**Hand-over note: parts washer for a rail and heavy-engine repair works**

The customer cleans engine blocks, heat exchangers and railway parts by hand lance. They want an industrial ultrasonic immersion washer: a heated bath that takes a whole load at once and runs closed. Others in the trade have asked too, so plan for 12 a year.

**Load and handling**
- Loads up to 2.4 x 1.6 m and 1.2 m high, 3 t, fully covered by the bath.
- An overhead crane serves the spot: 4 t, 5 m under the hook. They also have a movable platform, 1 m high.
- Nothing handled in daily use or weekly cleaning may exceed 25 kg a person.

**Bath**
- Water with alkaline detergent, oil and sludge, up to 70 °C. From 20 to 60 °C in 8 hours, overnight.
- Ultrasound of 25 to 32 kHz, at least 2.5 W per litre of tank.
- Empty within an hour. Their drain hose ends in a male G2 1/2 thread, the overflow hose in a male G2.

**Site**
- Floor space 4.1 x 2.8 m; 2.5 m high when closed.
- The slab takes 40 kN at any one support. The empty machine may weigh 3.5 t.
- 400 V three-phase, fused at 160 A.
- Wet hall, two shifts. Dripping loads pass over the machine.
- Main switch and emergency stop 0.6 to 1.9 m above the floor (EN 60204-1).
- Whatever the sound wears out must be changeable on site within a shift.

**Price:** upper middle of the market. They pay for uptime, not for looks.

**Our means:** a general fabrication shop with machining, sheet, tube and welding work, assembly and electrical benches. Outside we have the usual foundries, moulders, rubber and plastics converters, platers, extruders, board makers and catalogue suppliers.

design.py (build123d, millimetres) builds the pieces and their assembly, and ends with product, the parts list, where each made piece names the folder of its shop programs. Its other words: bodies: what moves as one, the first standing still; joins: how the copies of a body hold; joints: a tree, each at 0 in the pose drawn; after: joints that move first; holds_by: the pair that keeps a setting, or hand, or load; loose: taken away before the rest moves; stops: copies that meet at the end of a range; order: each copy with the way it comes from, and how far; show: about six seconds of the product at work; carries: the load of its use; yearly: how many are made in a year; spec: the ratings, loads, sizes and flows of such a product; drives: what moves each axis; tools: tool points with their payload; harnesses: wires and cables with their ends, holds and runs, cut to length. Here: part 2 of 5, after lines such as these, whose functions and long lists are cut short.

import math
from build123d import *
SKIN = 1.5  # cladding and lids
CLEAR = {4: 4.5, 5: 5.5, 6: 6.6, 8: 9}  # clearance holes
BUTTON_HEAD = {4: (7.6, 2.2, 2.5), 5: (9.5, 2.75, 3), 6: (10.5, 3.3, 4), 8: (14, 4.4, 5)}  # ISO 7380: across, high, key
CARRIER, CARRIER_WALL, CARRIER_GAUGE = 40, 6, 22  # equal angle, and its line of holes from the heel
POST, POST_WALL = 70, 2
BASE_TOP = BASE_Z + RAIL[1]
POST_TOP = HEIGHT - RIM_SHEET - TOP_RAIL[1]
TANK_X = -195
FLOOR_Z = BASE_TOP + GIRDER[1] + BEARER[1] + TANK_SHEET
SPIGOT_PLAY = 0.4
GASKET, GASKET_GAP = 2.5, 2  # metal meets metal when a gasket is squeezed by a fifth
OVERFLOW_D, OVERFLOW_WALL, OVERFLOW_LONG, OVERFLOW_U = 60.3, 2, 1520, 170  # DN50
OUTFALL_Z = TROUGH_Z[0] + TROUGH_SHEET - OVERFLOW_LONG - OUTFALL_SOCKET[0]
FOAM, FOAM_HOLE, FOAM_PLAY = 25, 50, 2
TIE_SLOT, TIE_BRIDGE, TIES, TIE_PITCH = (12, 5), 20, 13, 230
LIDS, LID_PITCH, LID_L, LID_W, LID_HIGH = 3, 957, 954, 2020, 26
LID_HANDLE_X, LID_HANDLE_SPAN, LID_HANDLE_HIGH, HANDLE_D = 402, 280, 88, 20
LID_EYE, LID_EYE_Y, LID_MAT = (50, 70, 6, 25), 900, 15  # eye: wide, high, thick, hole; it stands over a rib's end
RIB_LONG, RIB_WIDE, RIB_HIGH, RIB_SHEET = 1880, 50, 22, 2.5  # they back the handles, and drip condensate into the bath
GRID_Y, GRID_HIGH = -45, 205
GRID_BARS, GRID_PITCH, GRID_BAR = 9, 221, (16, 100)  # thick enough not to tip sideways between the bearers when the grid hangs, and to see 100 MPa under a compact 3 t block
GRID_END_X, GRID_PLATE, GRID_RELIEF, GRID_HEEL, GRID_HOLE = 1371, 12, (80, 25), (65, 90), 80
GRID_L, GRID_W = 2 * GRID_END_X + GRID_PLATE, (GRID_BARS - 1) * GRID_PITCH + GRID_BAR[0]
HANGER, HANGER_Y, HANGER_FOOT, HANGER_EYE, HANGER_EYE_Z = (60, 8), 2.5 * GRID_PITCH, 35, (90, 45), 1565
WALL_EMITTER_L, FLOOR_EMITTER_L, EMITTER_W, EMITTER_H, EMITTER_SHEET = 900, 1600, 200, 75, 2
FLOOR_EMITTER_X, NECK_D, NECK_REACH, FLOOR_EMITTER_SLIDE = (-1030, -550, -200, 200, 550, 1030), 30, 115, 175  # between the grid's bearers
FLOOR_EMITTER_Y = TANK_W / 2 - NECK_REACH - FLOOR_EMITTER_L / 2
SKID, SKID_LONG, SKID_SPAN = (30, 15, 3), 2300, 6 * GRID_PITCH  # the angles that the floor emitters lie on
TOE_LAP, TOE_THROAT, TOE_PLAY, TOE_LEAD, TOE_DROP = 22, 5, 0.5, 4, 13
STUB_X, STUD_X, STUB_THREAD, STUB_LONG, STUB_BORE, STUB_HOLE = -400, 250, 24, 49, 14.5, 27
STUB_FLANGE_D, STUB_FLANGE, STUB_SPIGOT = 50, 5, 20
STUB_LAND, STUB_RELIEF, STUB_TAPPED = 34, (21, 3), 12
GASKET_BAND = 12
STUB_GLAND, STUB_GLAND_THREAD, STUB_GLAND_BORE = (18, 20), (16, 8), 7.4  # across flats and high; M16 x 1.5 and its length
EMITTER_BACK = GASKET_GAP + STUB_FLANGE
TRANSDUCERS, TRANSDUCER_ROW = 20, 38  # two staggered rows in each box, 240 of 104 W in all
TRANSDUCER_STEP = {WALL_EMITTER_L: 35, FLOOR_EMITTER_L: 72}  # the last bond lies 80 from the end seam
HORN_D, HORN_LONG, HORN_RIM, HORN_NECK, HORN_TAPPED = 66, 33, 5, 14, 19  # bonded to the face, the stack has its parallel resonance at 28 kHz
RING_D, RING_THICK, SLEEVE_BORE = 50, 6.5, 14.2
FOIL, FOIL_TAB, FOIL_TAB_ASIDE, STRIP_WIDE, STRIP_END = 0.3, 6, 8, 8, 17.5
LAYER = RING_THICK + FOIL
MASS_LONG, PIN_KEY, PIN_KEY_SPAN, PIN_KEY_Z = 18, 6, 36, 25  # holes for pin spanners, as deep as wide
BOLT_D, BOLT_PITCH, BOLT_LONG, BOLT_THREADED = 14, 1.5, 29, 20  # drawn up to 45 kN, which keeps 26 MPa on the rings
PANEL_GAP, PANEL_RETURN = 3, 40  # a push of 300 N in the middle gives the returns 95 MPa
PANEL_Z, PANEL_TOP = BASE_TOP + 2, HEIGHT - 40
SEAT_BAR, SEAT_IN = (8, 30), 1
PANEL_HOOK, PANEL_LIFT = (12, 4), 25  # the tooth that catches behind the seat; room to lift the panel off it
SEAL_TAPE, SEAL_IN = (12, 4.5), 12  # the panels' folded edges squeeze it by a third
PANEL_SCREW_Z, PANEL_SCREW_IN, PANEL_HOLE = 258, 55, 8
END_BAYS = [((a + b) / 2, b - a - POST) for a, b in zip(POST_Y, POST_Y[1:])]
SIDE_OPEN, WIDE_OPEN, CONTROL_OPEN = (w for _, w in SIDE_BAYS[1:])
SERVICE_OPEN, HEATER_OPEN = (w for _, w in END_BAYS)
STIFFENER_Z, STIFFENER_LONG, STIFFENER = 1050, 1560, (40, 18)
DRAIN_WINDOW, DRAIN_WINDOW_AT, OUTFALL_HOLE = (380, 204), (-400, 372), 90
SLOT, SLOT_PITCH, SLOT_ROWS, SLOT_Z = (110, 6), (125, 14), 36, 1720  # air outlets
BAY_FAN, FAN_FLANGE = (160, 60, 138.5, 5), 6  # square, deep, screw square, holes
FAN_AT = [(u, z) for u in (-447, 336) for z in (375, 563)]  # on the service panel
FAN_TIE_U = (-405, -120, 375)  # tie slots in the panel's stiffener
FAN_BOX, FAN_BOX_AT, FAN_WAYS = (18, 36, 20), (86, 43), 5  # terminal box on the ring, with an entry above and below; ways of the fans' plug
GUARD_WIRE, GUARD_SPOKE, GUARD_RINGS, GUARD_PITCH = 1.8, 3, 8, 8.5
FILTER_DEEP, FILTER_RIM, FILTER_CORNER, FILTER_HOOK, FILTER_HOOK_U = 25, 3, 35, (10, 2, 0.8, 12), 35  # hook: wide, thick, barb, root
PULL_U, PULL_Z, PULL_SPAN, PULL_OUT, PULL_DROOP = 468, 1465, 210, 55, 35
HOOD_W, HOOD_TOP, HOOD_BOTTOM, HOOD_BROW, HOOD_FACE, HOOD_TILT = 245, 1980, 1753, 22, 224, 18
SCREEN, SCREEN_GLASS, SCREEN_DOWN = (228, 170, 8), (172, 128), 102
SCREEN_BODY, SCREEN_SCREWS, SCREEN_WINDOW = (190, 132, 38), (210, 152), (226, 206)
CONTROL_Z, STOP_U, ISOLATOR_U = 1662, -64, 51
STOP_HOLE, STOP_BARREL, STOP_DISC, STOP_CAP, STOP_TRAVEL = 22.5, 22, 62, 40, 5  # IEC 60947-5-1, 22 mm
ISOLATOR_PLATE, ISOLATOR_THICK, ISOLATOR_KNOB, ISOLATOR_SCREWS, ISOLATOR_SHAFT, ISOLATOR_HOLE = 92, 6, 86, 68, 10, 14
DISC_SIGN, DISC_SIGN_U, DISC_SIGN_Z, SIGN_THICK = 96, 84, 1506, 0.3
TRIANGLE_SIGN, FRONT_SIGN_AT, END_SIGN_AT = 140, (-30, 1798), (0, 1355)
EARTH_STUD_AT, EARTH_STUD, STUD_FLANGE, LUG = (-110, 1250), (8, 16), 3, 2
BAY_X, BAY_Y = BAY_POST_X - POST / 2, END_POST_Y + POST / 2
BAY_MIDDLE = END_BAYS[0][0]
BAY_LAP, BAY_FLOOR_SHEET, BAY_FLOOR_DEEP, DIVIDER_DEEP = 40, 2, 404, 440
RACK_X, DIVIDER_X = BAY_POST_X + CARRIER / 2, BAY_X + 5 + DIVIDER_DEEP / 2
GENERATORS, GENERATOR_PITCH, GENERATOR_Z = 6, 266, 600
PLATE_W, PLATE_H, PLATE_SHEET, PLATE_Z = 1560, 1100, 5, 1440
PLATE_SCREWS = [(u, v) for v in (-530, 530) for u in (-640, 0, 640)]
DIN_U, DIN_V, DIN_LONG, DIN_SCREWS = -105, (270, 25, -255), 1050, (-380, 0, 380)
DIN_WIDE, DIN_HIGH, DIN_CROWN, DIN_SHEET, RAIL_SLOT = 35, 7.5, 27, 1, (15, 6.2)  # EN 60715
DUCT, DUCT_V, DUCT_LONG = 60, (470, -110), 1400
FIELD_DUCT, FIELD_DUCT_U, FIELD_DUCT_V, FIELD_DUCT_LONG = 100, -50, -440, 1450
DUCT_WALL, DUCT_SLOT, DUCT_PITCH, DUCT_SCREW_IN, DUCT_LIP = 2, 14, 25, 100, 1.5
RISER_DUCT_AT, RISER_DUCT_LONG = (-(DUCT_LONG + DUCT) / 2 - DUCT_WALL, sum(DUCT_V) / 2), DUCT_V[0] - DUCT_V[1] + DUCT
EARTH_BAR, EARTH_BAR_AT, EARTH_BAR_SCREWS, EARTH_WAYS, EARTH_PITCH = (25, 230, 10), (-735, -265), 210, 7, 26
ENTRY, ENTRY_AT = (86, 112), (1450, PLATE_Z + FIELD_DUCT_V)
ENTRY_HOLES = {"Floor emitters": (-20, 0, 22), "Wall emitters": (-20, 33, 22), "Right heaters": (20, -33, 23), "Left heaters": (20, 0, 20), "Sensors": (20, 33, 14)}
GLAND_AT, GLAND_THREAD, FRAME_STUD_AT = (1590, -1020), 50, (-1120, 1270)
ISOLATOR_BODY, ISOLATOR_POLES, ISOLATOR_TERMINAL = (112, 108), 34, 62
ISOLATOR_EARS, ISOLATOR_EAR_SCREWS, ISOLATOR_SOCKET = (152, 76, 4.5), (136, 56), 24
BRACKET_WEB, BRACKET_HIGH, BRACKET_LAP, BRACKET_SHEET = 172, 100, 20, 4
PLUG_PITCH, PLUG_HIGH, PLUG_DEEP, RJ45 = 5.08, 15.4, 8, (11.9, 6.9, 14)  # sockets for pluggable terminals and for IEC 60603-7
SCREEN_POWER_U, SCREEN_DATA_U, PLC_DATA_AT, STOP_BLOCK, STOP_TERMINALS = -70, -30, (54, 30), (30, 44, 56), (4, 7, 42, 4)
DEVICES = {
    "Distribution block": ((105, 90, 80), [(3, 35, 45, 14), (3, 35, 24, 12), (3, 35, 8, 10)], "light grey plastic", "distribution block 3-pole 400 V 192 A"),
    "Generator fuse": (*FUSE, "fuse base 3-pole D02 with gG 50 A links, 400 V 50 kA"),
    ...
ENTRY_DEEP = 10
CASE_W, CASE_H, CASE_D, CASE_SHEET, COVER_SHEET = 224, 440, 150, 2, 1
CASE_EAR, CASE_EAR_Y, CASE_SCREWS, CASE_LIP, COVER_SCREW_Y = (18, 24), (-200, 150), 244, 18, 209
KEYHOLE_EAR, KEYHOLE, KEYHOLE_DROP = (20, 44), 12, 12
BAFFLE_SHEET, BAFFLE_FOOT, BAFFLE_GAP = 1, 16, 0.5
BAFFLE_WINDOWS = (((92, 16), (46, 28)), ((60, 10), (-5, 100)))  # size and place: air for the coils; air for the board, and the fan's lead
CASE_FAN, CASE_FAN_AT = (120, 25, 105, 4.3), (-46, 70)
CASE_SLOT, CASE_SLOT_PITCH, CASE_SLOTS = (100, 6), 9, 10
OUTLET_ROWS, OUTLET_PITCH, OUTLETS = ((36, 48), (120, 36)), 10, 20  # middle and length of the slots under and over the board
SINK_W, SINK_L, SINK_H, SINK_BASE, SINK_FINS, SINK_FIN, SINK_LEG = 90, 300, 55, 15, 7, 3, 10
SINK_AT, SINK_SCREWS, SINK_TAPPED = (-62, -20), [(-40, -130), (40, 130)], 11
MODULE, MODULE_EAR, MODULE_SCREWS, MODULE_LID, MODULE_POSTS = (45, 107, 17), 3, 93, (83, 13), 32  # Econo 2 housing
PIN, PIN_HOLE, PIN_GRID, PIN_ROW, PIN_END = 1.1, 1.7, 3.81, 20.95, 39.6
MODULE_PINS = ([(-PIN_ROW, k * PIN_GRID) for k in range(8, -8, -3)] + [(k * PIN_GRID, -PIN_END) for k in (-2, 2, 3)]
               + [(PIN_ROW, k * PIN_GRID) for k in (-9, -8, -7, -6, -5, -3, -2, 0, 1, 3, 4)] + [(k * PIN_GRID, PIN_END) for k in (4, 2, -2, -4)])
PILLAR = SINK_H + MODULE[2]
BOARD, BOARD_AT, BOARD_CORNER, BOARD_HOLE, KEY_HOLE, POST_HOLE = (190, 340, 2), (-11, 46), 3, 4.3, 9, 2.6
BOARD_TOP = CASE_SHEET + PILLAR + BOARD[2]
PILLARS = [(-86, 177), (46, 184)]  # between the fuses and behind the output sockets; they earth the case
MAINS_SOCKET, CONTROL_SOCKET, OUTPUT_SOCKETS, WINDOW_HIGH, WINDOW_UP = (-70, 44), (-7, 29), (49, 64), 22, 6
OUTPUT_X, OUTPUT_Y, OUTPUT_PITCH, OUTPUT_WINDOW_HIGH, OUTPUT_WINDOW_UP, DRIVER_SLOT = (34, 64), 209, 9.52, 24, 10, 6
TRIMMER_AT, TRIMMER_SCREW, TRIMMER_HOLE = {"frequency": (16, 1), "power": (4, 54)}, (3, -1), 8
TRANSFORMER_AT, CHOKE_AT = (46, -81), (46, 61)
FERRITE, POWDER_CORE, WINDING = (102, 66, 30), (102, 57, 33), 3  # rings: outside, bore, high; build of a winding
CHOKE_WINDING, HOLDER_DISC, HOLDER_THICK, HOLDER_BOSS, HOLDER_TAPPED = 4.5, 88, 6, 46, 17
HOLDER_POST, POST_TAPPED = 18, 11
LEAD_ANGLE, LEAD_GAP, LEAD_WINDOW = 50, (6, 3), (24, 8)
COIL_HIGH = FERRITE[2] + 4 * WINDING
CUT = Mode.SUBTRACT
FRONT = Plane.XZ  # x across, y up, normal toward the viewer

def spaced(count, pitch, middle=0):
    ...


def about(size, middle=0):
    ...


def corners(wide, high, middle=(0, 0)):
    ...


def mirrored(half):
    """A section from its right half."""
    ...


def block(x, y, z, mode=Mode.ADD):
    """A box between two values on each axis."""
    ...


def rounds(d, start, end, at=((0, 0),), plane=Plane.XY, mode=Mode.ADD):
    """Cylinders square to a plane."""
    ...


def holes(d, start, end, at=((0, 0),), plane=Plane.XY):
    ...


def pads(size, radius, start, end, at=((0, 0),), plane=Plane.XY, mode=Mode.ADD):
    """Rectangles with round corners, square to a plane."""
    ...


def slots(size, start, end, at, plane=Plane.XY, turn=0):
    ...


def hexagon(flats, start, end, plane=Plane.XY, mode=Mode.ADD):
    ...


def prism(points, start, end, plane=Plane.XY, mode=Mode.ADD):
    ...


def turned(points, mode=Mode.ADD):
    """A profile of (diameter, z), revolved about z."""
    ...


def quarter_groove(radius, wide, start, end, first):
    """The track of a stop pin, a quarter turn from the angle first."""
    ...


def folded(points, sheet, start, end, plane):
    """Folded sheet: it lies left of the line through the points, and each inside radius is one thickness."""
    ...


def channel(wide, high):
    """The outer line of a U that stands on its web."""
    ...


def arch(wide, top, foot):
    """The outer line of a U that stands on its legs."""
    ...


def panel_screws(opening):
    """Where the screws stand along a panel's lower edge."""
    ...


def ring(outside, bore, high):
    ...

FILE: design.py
def make_lid():
    relief = 4 * SKIN
    with BuildPart() as part:
        folded(arch(LID_W, LID_HIGH, 0), SKIN, *about(LID_L - relief), Plane.YZ)
        folded(arch(LID_L, LID_HIGH, 0), SKIN, *about(LID_W - relief), FRONT)
        holes(CLEAR[8], 0, LID_HIGH, corners(2 * LID_HANDLE_X, LID_HANDLE_SPAN))
    return part.part


def make_lid_rib():
    with BuildPart() as part:
        folded(arch(RIB_WIDE, 0, -RIB_HIGH), RIB_SHEET, *about(RIB_LONG), FRONT)
        holes(CLEAR[8], -RIB_SHEET, 0, [(0, y) for y in about(LID_HANDLE_SPAN)])
    return part.part


def make_lid_eye():
    """Takes a hook of the crane's four-leg sling."""
    wide, high, thick, hole = LID_EYE
    middle = [(0, high - wide / 2)]
    with BuildPart() as part:
        block(about(thick), about(wide), (0, high - wide / 2))
        rounds(wide, *about(thick), middle, Plane.YZ)
        holes(hole, *about(thick), middle, Plane.YZ)
    return part.part


def make_lid_mat():
    """Covers the lid's hot skin; handles and eyes stand through it."""
    relief = 4 * SKIN
    with BuildPart() as part:
        block(about(LID_L - relief), about(LID_W - relief), (0, LID_MAT))
        holes(HANDLE_D + 2 * FOAM_PLAY, 0, LID_MAT, corners(2 * LID_HANDLE_X, LID_HANDLE_SPAN))
        slots((LID_EYE[0] + 10, LID_EYE[2] + 4), 0, LID_MAT, corners(2 * LID_HANDLE_X, 2 * LID_EYE_Y), turn=90)
    return part.part


def bow_handle(span, reach, radius, droop):
    """A round bow along x that stands on z = 0 and leans toward -y by droop."""
    plane = Plane.XZ.rotated((droop, 0, 0))
    with BuildPart() as part:
        with BuildLine(plane) as path:
            FilletPolyline((-span / 2, -HANDLE_D), (-span / 2, reach), (span / 2, reach), (span / 2, -HANDLE_D), radius=radius)
        with BuildSketch(Plane(path.wire() @ 0, z_dir=path.wire() % 0)):
            Circle(HANDLE_D / 2)
        sweep(path=path.wire())
        split(bisect_by=Plane.XY)
    return part.part


def make_lid_handle():
    with BuildPart() as part:
        add(bow_handle(LID_HANDLE_SPAN, LID_HANDLE_HIGH, 40, 0))
        holes(8, 0, 16, [(x, 0) for x in about(LID_HANDLE_SPAN)])
    return part.part


PULL_THREAD_V = -3  # the inserts sit toward the side that the legs lean to


def make_panel_handle():
    with BuildPart() as part:
        add(bow_handle(PULL_SPAN, PULL_OUT, 22, PULL_DROOP))
        holes(6, 0, 12, [(x, PULL_THREAD_V) for x in about(PULL_SPAN)])
    return part.part


def make_grid_bar():
    with BuildPart() as part:
        block(about(GRID_L), about(GRID_BAR[0]), about(GRID_BAR[1]))
    return part.part


def make_grid_bearer():
    """Stands on the tank floor and takes the bars half deep. Its heels are cut away as a lead-in; the reliefs pass the skids and let the floor drain, the holes pass the bath."""
    top, end, (heel_in, heel_up) = GRID_HIGH - GRID_BAR[1] / 2, GRID_W / 2, GRID_HEEL
    with BuildPart() as part:
        prism(mirrored([(end - heel_in, 0), (end, heel_up), (end, top)]), *about(GRID_PLATE), Plane.YZ)
        pads((GRID_RELIEF[0], 2 * GRID_RELIEF[1]), 10, *about(GRID_PLATE), [(y, 0) for y in about(SKID_SPAN)], Plane.YZ, CUT)
        holes(GRID_HOLE, *about(GRID_PLATE), [(y, top / 2) for y in spaced(GRID_BARS - 1, GRID_PITCH) if abs(y) != HANGER_Y], Plane.YZ)
        for y in spaced(GRID_BARS, GRID_PITCH):
            block(about(GRID_PLATE), about(GRID_BAR[0] + 0.4, y), (GRID_HIGH - GRID_BAR[1], top), CUT)
    return part.part


def make_grid_hanger():
    """Its eye stands between the bath and the lids, and takes a hook of the crane's spreader."""
    (wide, thick), (eye, hole) = HANGER, HANGER_EYE
    with BuildPart() as part:
        block(about(thick), about(wide), (HANGER_FOOT, HANGER_EYE_Z))
        rounds(eye, *about(thick), [(0, HANGER_EYE_Z)], Plane.YZ)
        holes(hole, *about(thick), [(0, HANGER_EYE_Z)], Plane.YZ)
    return part.part


# ================================================================ emitter and transducer
def emitter_face(length):
    folded(arch(EMITTER_W, EMITTER_H, 0), EMITTER_SHEET, *about(length), Plane.YZ)


def emitter_back(length):
    """Back and both ends; it fits inside the face's channel."""
    with BuildPart() as part:
        folded(channel(length, EMITTER_H - EMITTER_SHEET), EMITTER_SHEET, *about(EMITTER_W - 2 * EMITTER_SHEET), FRONT)
        fillet(part.edges().filter_by(Axis.X).group_by(Axis.Z)[-1], EMITTER_SHEET)
    return part.part


def make_emitter_face():
    with BuildPart() as part:
        emitter_face(WALL_EMITTER_L)
    return part.part


def make_floor_emitter_face():
    """A toe on each side slides under the front skid as the neck goes through the wall."""
    end, edge, top = FLOOR_EMITTER_L / 2, FLOOR_EMITTER_Y - GRID_Y + (SKID_SPAN + SKID[0]) / 2, -SKID[2] - TOE_PLAY
    throat, tip = edge + TOE_THROAT, edge - TOE_LAP
    with BuildPart() as part:
        emitter_face(FLOOR_EMITTER_L)
        for y in about(EMITTER_W - EMITTER_SHEET):
            prism([(end, 0), (throat, 0), (throat, top), (tip + 2 * TOE_LEAD, top), (tip, top - TOE_LEAD), (tip, -TOE_DROP), (end, -TOE_DROP)], *about(EMITTER_SHEET, y), FRONT)
    return part.part


def make_emitter_back():
    with BuildPart() as part:
        add(emitter_back(WALL_EMITTER_L))
        holes(STUB_SPIGOT + SPIGOT_PLAY, 0, EMITTER_SHEET, [(STUB_X, 0), (STUD_X, 0)])
    return part.part


def make_floor_emitter_back():
    with BuildPart() as part:
        add(emitter_back(FLOOR_EMITTER_L))
        holes(STUB_SPIGOT + SPIGOT_PLAY, -FLOOR_EMITTER_L / 2, 0, [(0, EMITTER_H / 2)], Plane.YZ)
    return part.part


def bulkhead(reach):
    """A stud that holds the box so far off the tank's wall, whose wet face is z = 0. The nut draws its land against the sheet."""
    tip, top, (neck, relief) = GASKET_GAP - STUB_LONG, reach + EMITTER_SHEET, STUB_RELIEF
    with BuildPart() as part:
        turned([(0, tip), (STUB_THREAD - 3, tip), (STUB_THREAD, tip + 1.5), (STUB_THREAD, -relief), (neck, -relief), (neck, 0), (STUB_LAND, 0), (STUB_LAND, GASKET_GAP),
                (STUB_FLANGE_D, GASKET_GAP), (STUB_FLANGE_D, EMITTER_BACK), (0, EMITTER_BACK)])
        turned([(0, GASKET_GAP), (NECK_D, GASKET_GAP), (NECK_D, reach), (STUB_SPIGOT, reach), (STUB_SPIGOT, top), (0, top)])
    return part.part


def cable_bulkhead(reach):
    """Bored for the cable, and tapped for the gland that closes the box."""
    tip = GASKET_GAP - STUB_LONG
    with BuildPart() as part:
        add(bulkhead(reach))
        holes(STUB_BORE, tip, reach + EMITTER_SHEET)
        holes(STUB_GLAND_THREAD[0], tip, tip + STUB_TAPPED)
    return part.part


def make_emitter_stud():
    return bulkhead(EMITTER_BACK)


def make_emitter_stub():
    return cable_bulkhead(EMITTER_BACK)


def make_emitter_neck():
    return cable_bulkhead(NECK_REACH)


def make_stub_gasket():
    """A ring for the stub and one for the stud; the band keeps both in place while the emitter is set in."""
    eyes = [(STUB_X, 0), (STUD_X, 0)]
    with BuildPart() as part:
        rounds(STUB_FLANGE_D, 0, GASKET, eyes)
        block((STUB_X, STUD_X), about(GASKET_BAND), (0, GASKET))
        holes(STUB_LAND + 1, 0, GASKET, eyes)
    return part.part


def make_neck_gasket():
    return ring(STUB_FLANGE_D, STUB_LAND + 1, GASKET)


def make_stub_gland():
    """Seals on the cable, so that the box takes in no damp and a worn face lets no liquid out; the stub's nut passes over it."""
    (flats, high), (d, long) = STUB_GLAND, STUB_GLAND_THREAD
    with BuildPart() as part:
        turned([(0, -long), (d, -long), (d, high - 2), (d - 4, high), (0, high)])
        hexagon(flats, 0, 4)
        hexagon(flats, 8, high - 4)
        holes(STUB_GLAND_BORE, -long, high)
    return part.part


def make_transducer_horn():
    with BuildPart() as part:
        turned([(0, 0), (HORN_D, 0), (HORN_D, HORN_RIM), (RING_D, HORN_LONG - HORN_NECK), (RING_D, HORN_LONG), (0, HORN_LONG)])
        holes(BOLT_D, HORN_LONG - HORN_TAPPED, HORN_LONG)
        for x in about(RING_D):
            holes(PIN_KEY, *about(2 * PIN_KEY, x), [(0, PIN_KEY_Z)], Plane.YZ)
    return part.part


def make_piezo_ring_pair():
    """Two poled rings, plus faces together, on the PTFE sleeve that centres them; the live foil lies between them and the return foil on top."""
    with BuildPart() as part:
        rounds(RING_D, 0, 2 * LAYER)
        for k, x in enumerate(about(2 * FOIL_TAB_ASIDE), 1):
            block(about(FOIL_TAB, x), (-TRANSDUCER_ROW - STRIP_WIDE / 2, 0), (k * LAYER - FOIL, k * LAYER))
        holes(SLEEVE_BORE, 0, 2 * LAYER)
    return part.part


def make_back_mass():
    """Mass and bolt in one. Each transducer is drawn up and measured on the bench, before it is bonded."""
    with BuildPart() as part:
        turned([(0, -BOLT_LONG), (BOLT_D - 2, -BOLT_LONG), (BOLT_D, 1 - BOLT_LONG), (BOLT_D, 0), (RING_D, 0), (RING_D, MASS_LONG - 1), (RING_D - 2, MASS_LONG), (0, MASS_LONG)])
        holes(PIN_KEY, MASS_LONG - PIN_KEY, MASS_LONG, [(x, 0) for x in about(PIN_KEY_SPAN)])
    return part.part


def strip_length(box):
    return (TRANSDUCERS - 1) * TRANSDUCER_STEP[box] + 2 * STRIP_END


def electrode(box):
    """A strip between the two rows, soldered on one tab of each transducer."""
    with BuildPart() as part:
        pads((strip_length(box), STRIP_WIDE), 2, 0, FOIL)
    return part.part


def make_electrode():
    return electrode(WALL_EMITTER_L)


def make_floor_electrode():
    return electrode(FLOOR_EMITTER_L)


# ================================================================ panels: x along the face, y inward, z from the shop floor
def panel(opening):
    """The side edges are folded in, stand on the seat and hook behind it; the top tucks behind the rim, and the lower edge is screwed to the seat."""
    wide, foot = opening - 2 * PANEL_GAP, BASE_TOP + SEAT_BAR[1]
    folded(channel(wide, PANEL_RETURN), SKIN, foot, POST_TOP - PANEL_LIFT, Plane.XY)
    for u in about(wide - SKIN):
        block(about(SKIN, u), (PANEL_RETURN - PANEL_HOOK[0], PANEL_RETURN), (foot - PANEL_HOOK[1], foot))
    block(about(wide - 6 * SKIN), (0, SKIN), (PANEL_Z, PANEL_TOP))
    panel_holes(PANEL_HOLE, [(u, PANEL_SCREW_Z) for u in panel_screws(opening)])


def panel_holes(d, at):
    holes(d, -SKIN, 0, at, FRONT)


def air_slots(columns, middle=0):
    return [(u, z) for u in spaced(columns, SLOT_PITCH[0], middle) for z in spaced(SLOT_ROWS, SLOT_PITCH[1], SLOT_Z)]


def plain_panel(opening):
    with BuildPart() as part:
        panel(opening)
    return part.part


def make_side_panel():
    return plain_panel(SIDE_OPEN)


def make_wide_panel():
    return plain_panel(WIDE_OPEN)


def make_corner_panel():
    return plain_panel(HEATER_OPEN)


def make_vent_panel():
    with BuildPart() as part:
        panel(CONTROL_OPEN)
        slots(SLOT, -SKIN, 0, air_slots(2), FRONT)
    return part.part


def make_drain_panel():
    with BuildPart() as part:
        panel(SERVICE_OPEN)
        pads(DRAIN_WINDOW, 20, -SKIN, 0, [DRAIN_WINDOW_AT], FRONT, CUT)
        panel_holes(OUTFALL_HOLE, [(END_BAYS[0][0] + OVERFLOW_U, FLOOR_Z + OUTFALL_Z)])
    return part.part


ISOLATOR_SCREW_AT = corners(ISOLATOR_SCREWS, ISOLATOR_SCREWS, (ISOLATOR_U, CONTROL_Z))
FAN_SCREW_AT = [p for middle in FAN_AT for p in corners(BAY_FAN[2], BAY_FAN[2], middle)]
PULL_SCREW_AT = [(u, PULL_Z + PULL_THREAD_V) for middle in about(2 * PULL_U) for u in about(PULL_SPAN, middle)]


def make_control_panel():
    with BuildPart() as part:
        panel(CONTROL_OPEN)
        pads(SCREEN_WINDOW, 3, -SKIN, 0, [(0, (HOOD_TOP + HOOD_BOTTOM) / 2)], FRONT, CUT)
        panel_holes(STOP_HOLE, [(STOP_U, CONTROL_Z)])
        panel_holes(ISOLATOR_HOLE, [(ISOLATOR_U, CONTROL_Z)])
        panel_holes(PANEL_HOLE, ISOLATOR_SCREW_AT)
    return part.part


def make_service_panel():
    with BuildPart() as part:
        panel(SERVICE_OPEN)
        panel_holes(BAY_FAN[0] - 6, FAN_AT)
        panel_holes(CLEAR[5], FAN_SCREW_AT)
        panel_holes(CLEAR[6], PULL_SCREW_AT)
    return part.part


def bay_seal(opening):
    """One length of tape keeps splashes out of the electrical bay: it seals down both posts, and is a dam along the sill."""
    wide, thick = SEAL_TAPE
    with BuildPart() as part:
        block(about(opening), (SEAL_IN, SEAL_IN + wide), (BASE_TOP, POST_TOP))
        block(about(opening - 2 * thick), (SEAL_IN, SEAL_IN + wide), (BASE_TOP + thick, POST_TOP), CUT)
    return part.part


def make_control_seal():
    return bay_seal(CONTROL_OPEN)


def make_service_seal():
    return bay_seal(SERVICE_OPEN)


def make_panel_stiffener():
    with BuildPart() as part:
        folded(channel(*STIFFENER), SKIN, *about(STIFFENER_LONG), Plane.YZ)
        slots(TIE_SLOT, *about(STIFFENER[0]), [(u, STIFFENER[1] - 7) for u in FAN_TIE_U], FRONT)
        holes(PANEL_HOLE, 0, SKIN, [(u, 0) for u, _ in PULL_SCREW_AT])  # one of the three backs the handles
    return part.part


# ---------------------------------------------------------------- controls
HOOD_CHIN = (-HOOD_BROW - HOOD_FACE * math.sin(math.radians(HOOD_TILT)), -HOOD_FACE * math.cos(math.radians(HOOD_TILT)))
HOOD_LINE = [(0, 0), (-HOOD_BROW, 0), HOOD_CHIN, (0, HOOD_BOTTOM - HOOD_TOP)]  # y and z from the hood's top rear edge
SCREEN_SEAT = Pos(0, -HOOD_BROW, 0) * Rot(90 - HOOD_TILT, 0, 0) * Pos(0, -SCREEN_DOWN, 0)


def make_screen_hood():
    with BuildPart() as part:
        folded(HOOD_LINE, SKIN, *about(HOOD_W - 2 * SKIN), Plane.YZ)
        pads((SCREEN_BODY[0] + 2, SCREEN_BODY[1] + 2), 2, -2 * SKIN, 1, plane=Plane(SCREEN_SEAT), mode=CUT)
        holes(CLEAR[4], -2 * SKIN, 1, corners(*SCREEN_SCREWS), Plane(SCREEN_SEAT))
    return part.part


def make_hood_cheek():
    with BuildPart() as part:
        prism(HOOD_LINE, *about(SKIN), Plane.YZ)
        fillet(part.edges().filter_by(Axis.X).sort_by(Axis.Y)[:2], 2 * SKIN)
    return part.part


def plug_socket(ways, mouth, floor, at):
    pads((ways * PLUG_PITCH + 0.4, PLUG_HIGH), 0.3, mouth, floor, [at], mode=CUT)


def make_touch_screen():
    with BuildPart() as part:
        pads(SCREEN, 6, 0, SCREEN[2])
        chamfer(part.edges().group_by(Axis.Z)[-1], 3)
        pads(SCREEN_GLASS, 1, SCREEN[2] - 3, SCREEN[2], mode=CUT)
        pads(SCREEN_BODY, 3, -SCREEN_BODY[2], 0)
        holes(4, 0, 6, corners(*SCREEN_SCREWS))
        plug_socket(2, -SCREEN_BODY[2], PLUG_DEEP - SCREEN_BODY[2], (SCREEN_POWER_U, 0))
        pads(RJ45, 0.3, -SCREEN_BODY[2], RJ45[2] - SCREEN_BODY[2], [(SCREEN_DATA_U, 0)], mode=CUT)
    return part.part


def make_touch_screen_glass():
    with BuildPart() as part:
        pads(SCREEN_GLASS, 1, SCREEN[2] - 3, SCREEN[2] - 1)
    return part.part


def make_stop_button_collar():
    with BuildPart() as part:
        turned([(0, -24), (STOP_BARREL, -24), (STOP_BARREL, 0), (STOP_DISC, 0), (STOP_DISC, 1.5), (30, 1.5), (30, 10), (12.1, 10), (12.1, -2), (16.1, -2),
                (16.1, -12 - STOP_TRAVEL), (0, -12 - STOP_TRAVEL)])
    return part.part


def make_emergency_stop_button():
    under = 10 + STOP_TRAVEL
    with BuildPart() as part:
        turned([(0, -12), (16, -12), (16, -2), (12, -2), (12, under), (28, under), (28, under + 6), (STOP_CAP, under + 8), (STOP_CAP, under + 20), (0, under + 20)])
        fillet(part.edges().filter_by(GeomType.CIRCLE).sort_by(Axis.Z)[-1], 7)
    return part.part


def make_stop_contact_block():
    ways, pitch, depth, entry = STOP_TERMINALS
    with BuildPart() as part:
        pads(STOP_BLOCK, 2, -STOP_BLOCK[2], 0)
        holes(STOP_BARREL, -24, 0)
        holes(entry, *about(2 * ENTRY_DEEP, -STOP_BLOCK[1] / 2), [(u, -depth) for u in spaced(ways, pitch)], FRONT)
    return part.part


def make_isolator_plate():
    with BuildPart() as part:
        pads((ISOLATOR_PLATE, ISOLATOR_PLATE), 6, 0, ISOLATOR_THICK)
        holes(ISOLATOR_SHAFT + 0.1, 0, ISOLATOR_THICK)
        holes(13.2, 0, 2)
        holes(CLEAR[4], 0, ISOLATOR_THICK, corners(ISOLATOR_SCREWS, ISOLATOR_SCREWS))
        quarter_groove(25, 6.1, 2, ISOLATOR_THICK, 90)
    return part.part


def make_isolator_knob():
    under, tip = ISOLATOR_THICK + 0.1, -BRACKET_SHEET - ISOLATOR_SOCKET
    with BuildPart() as part:
        pads((18, ISOLATOR_KNOB - 8), 7, under, under + 36)
        fillet(part.edges().group_by(Axis.Z)[-1], 4)
        turned([(0, tip), (ISOLATOR_SHAFT, tip), (ISOLATOR_SHAFT, 0.2), (13, 0.2), (13, 1.9), (ISOLATOR_SHAFT, 1.9), (ISOLATOR_SHAFT, under),
                (ISOLATOR_KNOB, under), (ISOLATOR_KNOB, under + 13), (ISOLATOR_KNOB - 5, under + 16), (0, under + 16)])
        rounds(6, 2.5, under, [(0, 25)])
        holes(8, -9, 9, [(-24, under + 25)], Plane.YZ)  # for a padlock
    return part.part


def make_isolator_body():
    with BuildPart() as part:
        pads((84, 84), 4, -26, 0)
        pads(ISOLATOR_BODY, 4, -92, -26)
        pads(ISOLATOR_EARS, 4, -ISOLATOR_EARS[2], 0)
        holes(CLEAR[5], -ISOLATOR_EARS[2], 0, corners(*ISOLATOR_EAR_SCREWS))
        holes(ISOLATOR_SHAFT + 0.1, -ISOLATOR_SOCKET, 0)
        holes(4, -12, 0, corners(ISOLATOR_SCREWS, ISOLATOR_SCREWS))
        for side in (-1, 1):
            holes(14, *about(2 * ENTRY_DEEP, side * ISOLATOR_BODY[1] / 2), [(u, -ISOLATOR_TERMINAL) for u in spaced(3, ISOLATOR_POLES)], FRONT)
    return part.part


def make_isolator_bracket():
    """Holds the main switch on the posts, so that it and its cables stay put when the handle and the panel come off."""
    (left, right), end = about(BRACKET_WEB, ISOLATOR_U), CONTROL_OPEN / 2 + BRACKET_LAP
    web, middle = (-SKIN - BRACKET_SHEET, -SKIN), (ISOLATOR_U, 0)
    with BuildPart() as part:
        folded([(-end, POST), (left, POST), (left, SKIN), (right, SKIN), (right, POST), (end, POST)], BRACKET_SHEET, *about(BRACKET_HIGH), Plane.XY)
        holes(ISOLATOR_HOLE, *web, [middle], FRONT)
        holes(CLEAR[5], *web, corners(ISOLATOR_SCREWS, ISOLATOR_SCREWS, middle), FRONT)
        holes(5, *web, corners(*ISOLATOR_EAR_SCREWS, middle), FRONT)
    return part.part


def make_warning_sign():
    with BuildPart() as part:
        with BuildSketch() as outline:
            RegularPolygon(TRIANGLE_SIGN / math.sqrt(3), 3, rotation=90)
            fillet(outline.vertices(), 5)
        extrude(amount=SIGN_THICK)
    return part.part


def make_mandatory_sign():
    with BuildPart() as part:
        rounds(DISC_SIGN, 0, SIGN_THICK)
    return part.part


# ---------------------------------------------------------------- fans; z = 0 is the face that is screwed down
def fan_frame(square, deep, screws, hole):
    with BuildPart() as part:
        rounds(square - 1, 0, deep)
        for start in (0, deep - FAN_FLANGE):
            pads((square, square), 7, start, start + FAN_FLANGE)
        holes(square - 6, 0, deep)
        block(about(square - 4), about(6), (deep - 3, deep))
        block(about(6), about(square - 4), (deep - 3, deep))
        rounds(0.4 * square, deep - 3, deep)
        rounds(0.3 * square, 0.3 * deep, deep)  # stator
        holes(hole, 0, deep, corners(screws, screws))
    return part.part


def fan_impeller(square, deep, *_):
    with BuildPart() as part:
        for angle in range(0, 360, 72):
            with Locations(Rot(0, 0, angle) * Pos(0.3 * square, 0, deep / 2 - 1) * Rot(math.degrees(math.atan2(deep - 8, 0.36 * square)), 0, 0)):
                Box(0.4 * square, 0.36 * square, 1.6)
        rounds(square - 10, 2, deep - 4, mode=Mode.INTERSECT)
        rounds(0.4 * square, 2, deep - 4)
        holes(0.3 * square + 0.1, 0.3 * deep - 0.1, deep)
    return part.part


def make_bay_fan():
    with BuildPart() as part:
        add(fan_frame(*BAY_FAN))
        pads(FAN_BOX, 2, *about(FAN_BOX[2], FAN_BOX_AT[1]), [(FAN_BOX_AT[0], 0)])
    return part.part


def make_bay_fan_impeller():
    return fan_impeller(*BAY_FAN)


def make_generator_fan():
    """Its corners are closed, and the screws cut their own thread in them."""
    _, deep, screws, hole = CASE_FAN
    with BuildPart() as part:
        add(fan_frame(*CASE_FAN))
        rounds(12, 0, deep, corners(screws, screws))
        holes(hole, 0, deep, corners(screws, screws))
    return part.part


def make_generator_fan_impeller():
    return fan_impeller(*CASE_FAN)


def make_fan_guard():
    """Wire rings on two crossed spokes that end in eyes."""
    eyes = corners(BAY_FAN[2], BAY_FAN[2])
    with BuildPart() as part:
        with BuildSketch():
            for angle in (45, -45):
                Rectangle(BAY_FAN[2] * math.sqrt(2), GUARD_SPOKE + 2, rotation=angle)
            with Locations(*eyes):
                Circle(7)
                Circle(CLEAR[5] / 2, mode=CUT)
        extrude(amount=GUARD_SPOKE)
        with Locations((0, 0, GUARD_SPOKE + 0.4)):
            for k in range(GUARD_RINGS):
                Torus(BAY_FAN[0] / 2 - 5 - k * GUARD_PITCH, GUARD_WIRE / 2)
    return part.part


def make_fan_filter():
    """A pleated mat in a frame, on the fan's outlet; four hooks snap over the fan's flange."""
    def outline(half, cut):
        return mirrored([(half - cut, -half), (half, cut - half), (half, half - cut), (half - cut, half)])

    edge, (wide, thick, barb, root) = BAY_FAN[0] / 2, FILTER_HOOK
    hook = [(edge + thick, root), (edge - 1, root), (edge - 1, root - 4), (edge, root - 4), (edge, -FAN_FLANGE), (edge - barb, -FAN_FLANGE),
            (edge + 1, -FAN_FLANGE - 4), (edge + thick, -FAN_FLANGE - 4)]
    with BuildPart() as part:
        prism(outline(edge - 1, FILTER_CORNER), 0, FILTER_DEEP)
        for face in (0, FILTER_DEEP):
            prism(outline(edge - FILTER_RIM, FILTER_CORNER - 1), *about(2 * FILTER_RIM, face), mode=CUT)
        for u in about(2 * FILTER_HOOK_U):
            for plane in (Plane.YZ, Plane.YZ.rotated((0, 0, 180))):
                prism(hook, *about(wide, u), plane)
    return part.part


# ================================================================ electrical bay
def make_bay_partition():
    """Laps the bay's two posts and the top rail between them."""
    front, rear = about(SERVICE_OPEN + 2 * BAY_LAP)
    with BuildPart() as part:
        prism([(front, BASE_TOP), (rear, BASE_TOP), (rear, POST_TOP + 25), (front + BAY_LAP, POST_TOP + 25), (front + BAY_LAP, POST_TOP - 5), (front, POST_TOP - 5)], -SKIN, 0, Plane.YZ)
    return part.part


def make_bay_divider():
    with BuildPart() as part:
        block(about(DIVIDER_DEEP), (-SKIN, 0), (BASE_TOP + 1, POST_TOP - 1))
        slots(SLOT, 0, SKIN, air_slots(2), FRONT)
        pads(ENTRY, 4, 0, SKIN, [(ENTRY_AT[0] - DIVIDER_X, ENTRY_AT[1])], FRONT, CUT)
    return part.part


def make_bay_floor():
    with BuildPart() as part:
        block((0, BAY_FLOOR_DEEP), about(SERVICE_OPEN - 1), (0, BAY_FLOOR_SHEET))
        holes(GLAND_THREAD + 0.5, 0, BAY_FLOOR_SHEET, [(GLAND_AT[0] - BAY_X, GLAND_AT[1] - BAY_MIDDLE)])
    return part.part


def duct_screws(length):
    return spaced(3, length / 2 - DUCT_SCREW_IN) if length > 1000 else about(length - 2 * DUCT_SCREW_IN)


RACK_SCREW_U = [u for middle in spaced(GENERATORS, GENERATOR_PITCH) for u in about(CASE_SCREWS, middle)]
PLATE_SCREW_U = sorted({u for u, _ in PLATE_SCREWS})
DIN_SCREW_AT = [(DIN_U + u, v) for v in DIN_V for u in DIN_SCREWS]
DUCT_SCREW_AT = ([(u, v) for v in DUCT_V for u in duct_screws(DUCT_LONG)] + [(FIELD_DUCT_U + u, FIELD_DUCT_V) for u in duct_screws(FIELD_DUCT_LONG)]
                 + [(RISER_DUCT_AT[0], RISER_DUCT_AT[1] + v) for v in duct_screws(RISER_DUCT_LONG)])
EARTH_SCREW_AT = [(EARTH_BAR_AT[0], v) for v in about(EARTH_BAR_SCREWS, EARTH_BAR_AT[1])]


def carrier(screws):
    with BuildPart() as part:
        block(about(SERVICE_OPEN), (0, CARRIER), (0, CARRIER_WALL))
        block(about(SERVICE_OPEN), (0, CARRIER_WALL), (0, CARRIER))
        holes(6, 0, CARRIER_WALL, [(u, CARRIER_GAUGE) for u in screws])
    return part.part


def make_generator_carrier():
    return carrier(RACK_SCREW_U)


def make_plate_carrier():
    return carrier(PLATE_SCREW_U)


def make_mounting_plate():
    with BuildPart() as part:
        pads((PLATE_W, PLATE_H), 5, 0, PLATE_SHEET)
        holes(PANEL_HOLE, 0, PLATE_SHEET, PLATE_SCREWS)
        holes(5, 0, PLATE_SHEET, DIN_SCREW_AT + DUCT_SCREW_AT + EARTH_SCREW_AT)
        holes(25, 0, PLATE_SHEET, [(u, PLATE_H / 2 - 30) for u in about(PLATE_H)])  # for a sling
    return part.part


def make_din_rail():
    lip, crown, t = DIN_WIDE / 2, DIN_CROWN / 2, DIN_SHEET
    half = [(crown, 0), (crown, DIN_HIGH - t), (lip, DIN_HIGH - t), (lip, DIN_HIGH), (crown - t, DIN_HIGH), (crown - t, t)]
    with BuildPart() as part:
        prism(mirrored(half), *about(DIN_LONG), Plane.YZ)
        slots(RAIL_SLOT, 0, t, [(u, 0) for u in DIN_SCREWS])
    return part.part


def duct(size, length, openings=()):
    """Slotted wiring duct; a groove along each wall takes the cover, and the fingers are broken out where another duct meets it."""
    with BuildPart() as part:
        block(about(length), about(size), (0, size))
        block(about(length), about(size - 2 * DUCT_WALL), (DUCT_WALL, size), CUT)
        for wall in about(size):
            block(about(length), about(1.2, wall), (size - 6, size - 4), CUT)
        with Locations(*[(u, 0, size / 2 + 8) for u in spaced(2 * ((length - DUCT_PITCH) // (2 * DUCT_PITCH)) + 1, DUCT_PITCH)]):
            Box(DUCT_SLOT, size, size, mode=CUT)
        for u in openings:
            block(about(DUCT, u), (-size / 2, 0), (DUCT_WALL, size), CUT)
        slots(RAIL_SLOT, 0, DUCT_WALL, [(u, 0) for u in duct_screws(length)])
    return part.part


def duct_cover(size, length):
    wall = size / 2
    with BuildPart() as part:
        prism(mirrored([(wall, size), (wall, size - 4), (wall - 0.5, size - 4), (wall, size - 6), (wall + DUCT_LIP, size - 6), (wall + DUCT_LIP, size + DUCT_LIP)]), *about(length), Plane.YZ)
    return part.part


def make_wiring_duct():
    return duct(DUCT, DUCT_LONG)


def make_wiring_duct_cover():
    return duct_cover(DUCT, DUCT_LONG)


def make_riser_duct():
    return duct(DUCT, RISER_DUCT_LONG, about(RISER_DUCT_LONG - DUCT))


def make_riser_duct_cover():
    return duct_cover(DUCT, RISER_DUCT_LONG)


def make_field_duct():
    return duct(FIELD_DUCT, FIELD_DUCT_LONG)


def make_field_duct_cover():
    return duct_cover(FIELD_DUCT, FIELD_DUCT_LONG)


def make_earth_bar():
    """Each lug has a screw of its own."""
    ways, face = [(0, v) for v in spaced(EARTH_WAYS, EARTH_PITCH)], EARTH_BAR[2]
    with BuildPart() as part:
        block(about(EARTH_BAR[0]), about(EARTH_BAR[1]), (0, face))
        holes(CLEAR[5], 0, face, [(0, v) for v in about(EARTH_BAR_SCREWS)])
        rounds(EARTH_STUD[0], face, face + LUG, ways)
        for at in ways:
            hexagon(13, face + LUG, face + LUG + 5, Plane(at))
    return part.part


def make_device(name):
    """A unit that clips on the rail: a body with a nose, wire entries above and below, and terminal screws on both shoulders; z = 0 is the rail's top."""
    (wide, high, deep), rows, *_ = DEVICES[name]
    lip, shoulder = DIN_WIDE / 2, 0.7 * deep
    half = [(lip + 0.1, 0), (lip + 0.1, -DIN_SHEET), (lip - 0.6, -DIN_SHEET), (lip + 1, -4), (high / 2, -4), (high / 2, shoulder), (0.27 * high, shoulder), (0.27 * high, deep)]
    with BuildPart() as part:
        prism(mirrored(half), *about(wide), Plane.YZ)
        for ways, pitch, depth, entry in rows:
            for face in about(high):
                holes(entry, *about(2 * (high if "holder" in name else ENTRY_DEEP), face), [(u, depth) for u in spaced(ways, pitch)], FRONT)
        for ways, pitch, _, entry in rows[:1]:
            holes(entry, shoulder - 2, shoulder, [(u, v) for u in spaced(ways, pitch) for v in about(0.77 * high)])
        if "breaker" in name:
            block(about(wide - 6), (2, 10), (deep, deep + 9))
        if name == "PLC":
            pads(RJ45, 0.3, -high / 2, RJ45[2] - high / 2, [PLC_DATA_AT], FRONT, CUT)
        if name == "Fan socket":
            plug_socket(FAN_WAYS, deep, deep - PLUG_DEEP, (0, 0))
    return part.part

def make_cable_entry():
    """A rubber plate that grips each bundle in a hole of its own; its groove snaps into the sheet."""
    with BuildPart() as part:
        pads((ENTRY[0] + 12, ENTRY[1] + 12), 8, 0, 6)
        pads(ENTRY, 4, -SKIN, 0)
        pads((ENTRY[0] + 4, ENTRY[1] + 4), 6, -SKIN - 3, -SKIN)
        for u, v, bore in ENTRY_HOLES.values():
            holes(bore, -SKIN - 3, 6, [(u, v)])
    return part.part


def make_supply_gland():
    with BuildPart() as part:
        turned([(0, -14), (GLAND_THREAD, -14), (GLAND_THREAD, 16), (58, 16), (58, 38), (46, 46), (0, 46)])
        hexagon(60, 0, 8)
        holes(36, -14, 46)
    return part.part


def make_earth_stud():
    with BuildPart() as part:
        rounds(20, 0, STUD_FLANGE)
        rounds(EARTH_STUD[0], STUD_FLANGE, EARTH_STUD[1])
    return part.part


# ================================================================ generator
SINK_SCREW_AT = [(SINK_AT[0] + x, SINK_AT[1] + y) for x, y in SINK_SCREWS]
MODULE_SCREW_AT = [(SINK_AT[0], y) for y in about(MODULE_SCREWS, SINK_AT[1])]
CASE_FAN_SCREW_AT = corners(CASE_FAN[2], CASE_FAN[2], CASE_FAN_AT)[::3]
CASE_SCREW_AT = [(x, y) for x in about(CASE_SCREWS) for y in CASE_EAR_Y]
COILS = [TRANSFORMER_AT, CHOKE_AT]
COVER_SCREW_AT = [(0, y) for y in about(2 * COVER_SCREW_Y)]


def make_generator_chassis():
    """Back, fan wall and outlet wall; the lips take the cover, the upper ears hang on the rack screws, and the cables go in through the outlet wall."""
    end, (lower, upper) = CASE_H / 2, CASE_EAR_Y
    with BuildPart() as part:
        folded([(CASE_LIP - end, CASE_D), *channel(CASE_H, CASE_D), (end - CASE_LIP, CASE_D)], CASE_SHEET, *about(CASE_W), Plane.YZ)
        for (out, high), y in ((CASE_EAR, lower), (KEYHOLE_EAR, upper - KEYHOLE_DROP / 2)):
            pads((CASE_W + 2 * out, high), 3, 0, CASE_SHEET, [(0, y)])
        holes(CLEAR[6], 0, CASE_SHEET, [(x, lower) for x in about(CASE_SCREWS)] + COILS)
        slots((KEYHOLE_DROP + CLEAR[6], CLEAR[6]), 0, CASE_SHEET, [(x, upper - KEYHOLE_DROP / 2) for x in about(CASE_SCREWS)], turn=90)
        holes(KEYHOLE, 0, CASE_SHEET, [(x, upper - KEYHOLE_DROP) for x in about(CASE_SCREWS)])
        holes(CLEAR[4], 0, CASE_SHEET, SINK_SCREW_AT)
        holes(4, 0, CASE_SHEET, PILLARS)  # these and the cover's are tapped in the sheet, three turns that strip at 3 kN, in place of clinch nuts
        holes(4, CASE_D - CASE_SHEET, CASE_D, COVER_SCREW_AT)
        slots((2 * OUTPUT_PITCH + DRIVER_SLOT, DRIVER_SLOT), CASE_D - CASE_SHEET, CASE_D, [(x, OUTPUT_Y) for x in OUTPUT_X])  # with the cover off, a driver reaches the output terminals
        holes(CLEAR[5], end - CASE_SHEET, end, CASE_FAN_SCREW_AT, FRONT)
        slots(CASE_SLOT, end - CASE_SHEET, end, [(x, CASE_FAN_AT[1]) for x in spaced(CASE_SLOTS, CASE_SLOT_PITCH, CASE_FAN_AT[0])], FRONT, 90)
        for z, long in OUTLET_ROWS:
            slots((long, CASE_SLOT[1]), -end, CASE_SHEET - end, [(x, z) for x in spaced(OUTLETS, OUTLET_PITCH)], FRONT, 90)
        for (x, wide), high, up in ((MAINS_SOCKET, WINDOW_HIGH, WINDOW_UP), (CONTROL_SOCKET, WINDOW_HIGH, WINDOW_UP), (OUTPUT_SOCKETS, OUTPUT_WINDOW_HIGH, OUTPUT_WINDOW_UP)):
            pads((wide, high), 1, -end, CASE_SHEET - end, [(x, BOARD_TOP + up)], FRONT, CUT)
    return part.part


def make_air_baffle():
    """Walls the fan off from the case, so that its air goes through the heat sink's tunnels; y = 0 is the face toward the sink."""
    (left, right), (port_left, port_right) = about(CASE_W), about(SINK_W - 2 * SINK_LEG + 2, SINK_AT[0])
    top = CASE_D - BAFFLE_GAP
    with BuildPart() as part:
        folded([(-BAFFLE_FOOT, CASE_SHEET), (0, CASE_SHEET), (0, top)], BAFFLE_SHEET, port_right, right, Plane.YZ)
        block((left, port_right), (-BAFFLE_SHEET, 0), (CASE_SHEET + BAFFLE_GAP, top))
        block((port_left, port_right), (-BAFFLE_SHEET, 0), (0, CASE_SHEET + SINK_H - SINK_BASE + 2), CUT)
        for size, at in BAFFLE_WINDOWS:
            slots(size, 0, BAFFLE_SHEET, [at], FRONT)
    return part.part


def make_generator_cover():
    with BuildPart() as part:
        folded(arch(CASE_W + 4 * COVER_SHEET, CASE_D + COVER_SHEET, CASE_SHEET + 1), COVER_SHEET, *about(CASE_H), FRONT)
        holes(CLEAR[5], CASE_D, CASE_D + COVER_SHEET, COVER_SCREW_AT)
        holes(TRIMMER_HOLE, CASE_D, CASE_D + COVER_SHEET, [(x + TRIMMER_SCREW[0], y + TRIMMER_SCREW[1]) for x, y in TRIMMER_AT.values()])  # it is tuned with the cover on
    return part.part


def make_heat_sink():
    """An extrusion that stands on its two outer legs and its fins, so that they and the chassis form tunnels."""
    pitch = (SINK_W - 2 * SINK_LEG + SINK_FIN) / (SINK_FINS + 1)
    with BuildPart() as part:
        block(about(SINK_W), about(SINK_L), (0, SINK_H))
        slots((2 * (SINK_H - SINK_BASE), pitch - SINK_FIN), *about(SINK_L), [(x, 0) for x in spaced(SINK_FINS + 1, pitch)], FRONT, 90)
        holes(4, 0, SINK_TAPPED, SINK_SCREWS)
        holes(5, SINK_H - SINK_TAPPED, SINK_H, [(0, y) for y in about(MODULE_SCREWS)])
    return part.part


def make_power_module():
    """The board lies on its four posts, and its pins are soldered through it."""
    with BuildPart() as part:
        pads(MODULE, 4, 0, MODULE_EAR)
        pads((MODULE[0], MODULE_LID[0]), 2, MODULE_EAR, MODULE_LID[1])
        pads((10, 12), 2, MODULE_EAR, MODULE[2], corners(MODULE_POSTS, MODULE_SCREWS))
        rounds(PIN, MODULE_LID[1], MODULE[2] + BOARD[2] + 1.5, MODULE_PINS)
        holes(CLEAR[5], 0, MODULE_EAR, [(0, y) for y in about(MODULE_SCREWS)])
    return part.part


def make_generator_board():
    with BuildPart() as part:
        pads(BOARD, BOARD_CORNER, 0, BOARD[2], [BOARD_AT])
        holes(BOARD_HOLE, 0, BOARD[2], PILLARS + COILS)
        holes(KEY_HOLE, 0, BOARD[2], MODULE_SCREW_AT)  # the key reaches the module's screws
        holes(POST_HOLE, 0, BOARD[2], corners(MODULE_POSTS, MODULE_SCREWS, SINK_AT))
        holes(PIN_HOLE, 0, BOARD[2], [(SINK_AT[0] + x, SINK_AT[1] + y) for x, y in MODULE_PINS])
    return part.part


def make_board_pillar():
    with BuildPart() as part:
        hexagon(7, 0, PILLAR)
        rounds(4, -6, 0)
        holes(4, PILLAR - 10, PILLAR)
    return part.part


def toroid(core, build, mode=Mode.ADD):
    """A ring core about the origin, grown all round by build."""
    outside, bore, high = core
    with BuildSketch(Plane.XZ) as section:
        with Locations(((outside + bore) / 4, 0)):
            RectangleRounded((outside - bore) / 2 + 2 * build, high + 2 * build, 2 + build)
    revolve(section.sketch, Axis.Z, mode=mode)


def ring_core(core):
    with BuildPart() as part:
        toroid(core, 0)
    return part.part


def winding(core, inner, outer, gap):
    """The leads come out on both sides of the gap between the first turn and the last."""
    with BuildPart() as part:
        toroid(core, outer)
        toroid(core, inner, CUT)
        slots(gap, core[0] / 2 - 1, core[0], [(0, 0)], Plane.YZ.rotated((0, 0, -LEAD_ANGLE)), 90)
    return part.part


def make_transformer_core():
    return ring_core(FERRITE)


def make_primary_winding():
    return winding(FERRITE, 0, WINDING, LEAD_GAP)


def make_secondary_winding():
    return winding(FERRITE, WINDING, 2 * WINDING, LEAD_WINDOW)


def make_choke_core():
    return ring_core(POWDER_CORE)


def make_choke_winding():
    return winding(POWDER_CORE, 0, CHOKE_WINDING, LEAD_GAP)


def make_coil_holder():
    """Its disc keeps the winding off the chassis, its boss is bonded in the coil's eye, and its post carries the board."""
    shoulder = HOLDER_THICK + COIL_HIGH
    with BuildPart() as part:
        turned([(0, 0), (HOLDER_DISC, 0), (HOLDER_DISC, HOLDER_THICK), (HOLDER_BOSS, HOLDER_THICK), (HOLDER_BOSS, shoulder), (HOLDER_POST, shoulder), (HOLDER_POST, PILLAR), (0, PILLAR)])
        holes(6, 0, HOLDER_TAPPED)
        holes(4, PILLAR - POST_TAPPED, PILLAR)
    return part.part


# ================================================================ fasteners
def make_button_screw(d, length):
    head, high, key = BUTTON_HEAD[d]
    with BuildPart() as part:
        with BuildSketch(Plane.XZ):
            with BuildLine():
                Polyline((0.2 * head + 0.3, high), (0, high), (0, -length), (d / 2, -length), (d / 2, 0), (head / 2, 0), (head / 2, 0.15 * high))
                RadiusArc((head / 2, 0.15 * high), (0.2 * head + 0.3, high), -0.6 * head)
            make_face()
        revolve(axis=Axis.Z)
        hexagon(key, 0.4 * high, high, mode=CUT)
    return part.part


def make_tapping_screw(d, length, head, high):
    with BuildPart() as part:
        turned([(0, -length), (1, -length), (d, 0.8 * d - length), (d, 0), (head, 0), (head, 0.6 * high), (head - 3, high), (0, high)])
        for size in ((d, 1), (1, d)):
            block(*map(about, size), (0.4 * high, high), CUT)
    return part.part


def make_nut(d, flats, high):
    with BuildPart() as part:
        hexagon(flats, 0, high)
        holes(d, 0, high)
    return part.part


def make_lock_nut(d, flats, body, high):
    with BuildPart() as part:
        add(make_nut(d, flats, body))
        turned([(d, body), (0.94 * flats, body), (0.8 * flats, high), (d, high)])
    return part.part


# ================================================================ where each copy stands
FLIP = Rot(180, 0, 0)
TANK = Pos(TANK_X, 0, FLOOR_Z)
FRONT_SIDE, RIGHT_SIDE, REAR_SIDE, LEFT_SIDE = 0, 90, 180, 270
LONG_SIDES, END_SIDES = (FRONT_SIDE, REAR_SIDE), (RIGHT_SIDE, LEFT_SIDE)
ALONG_Y = Rot(0, 0, 90)
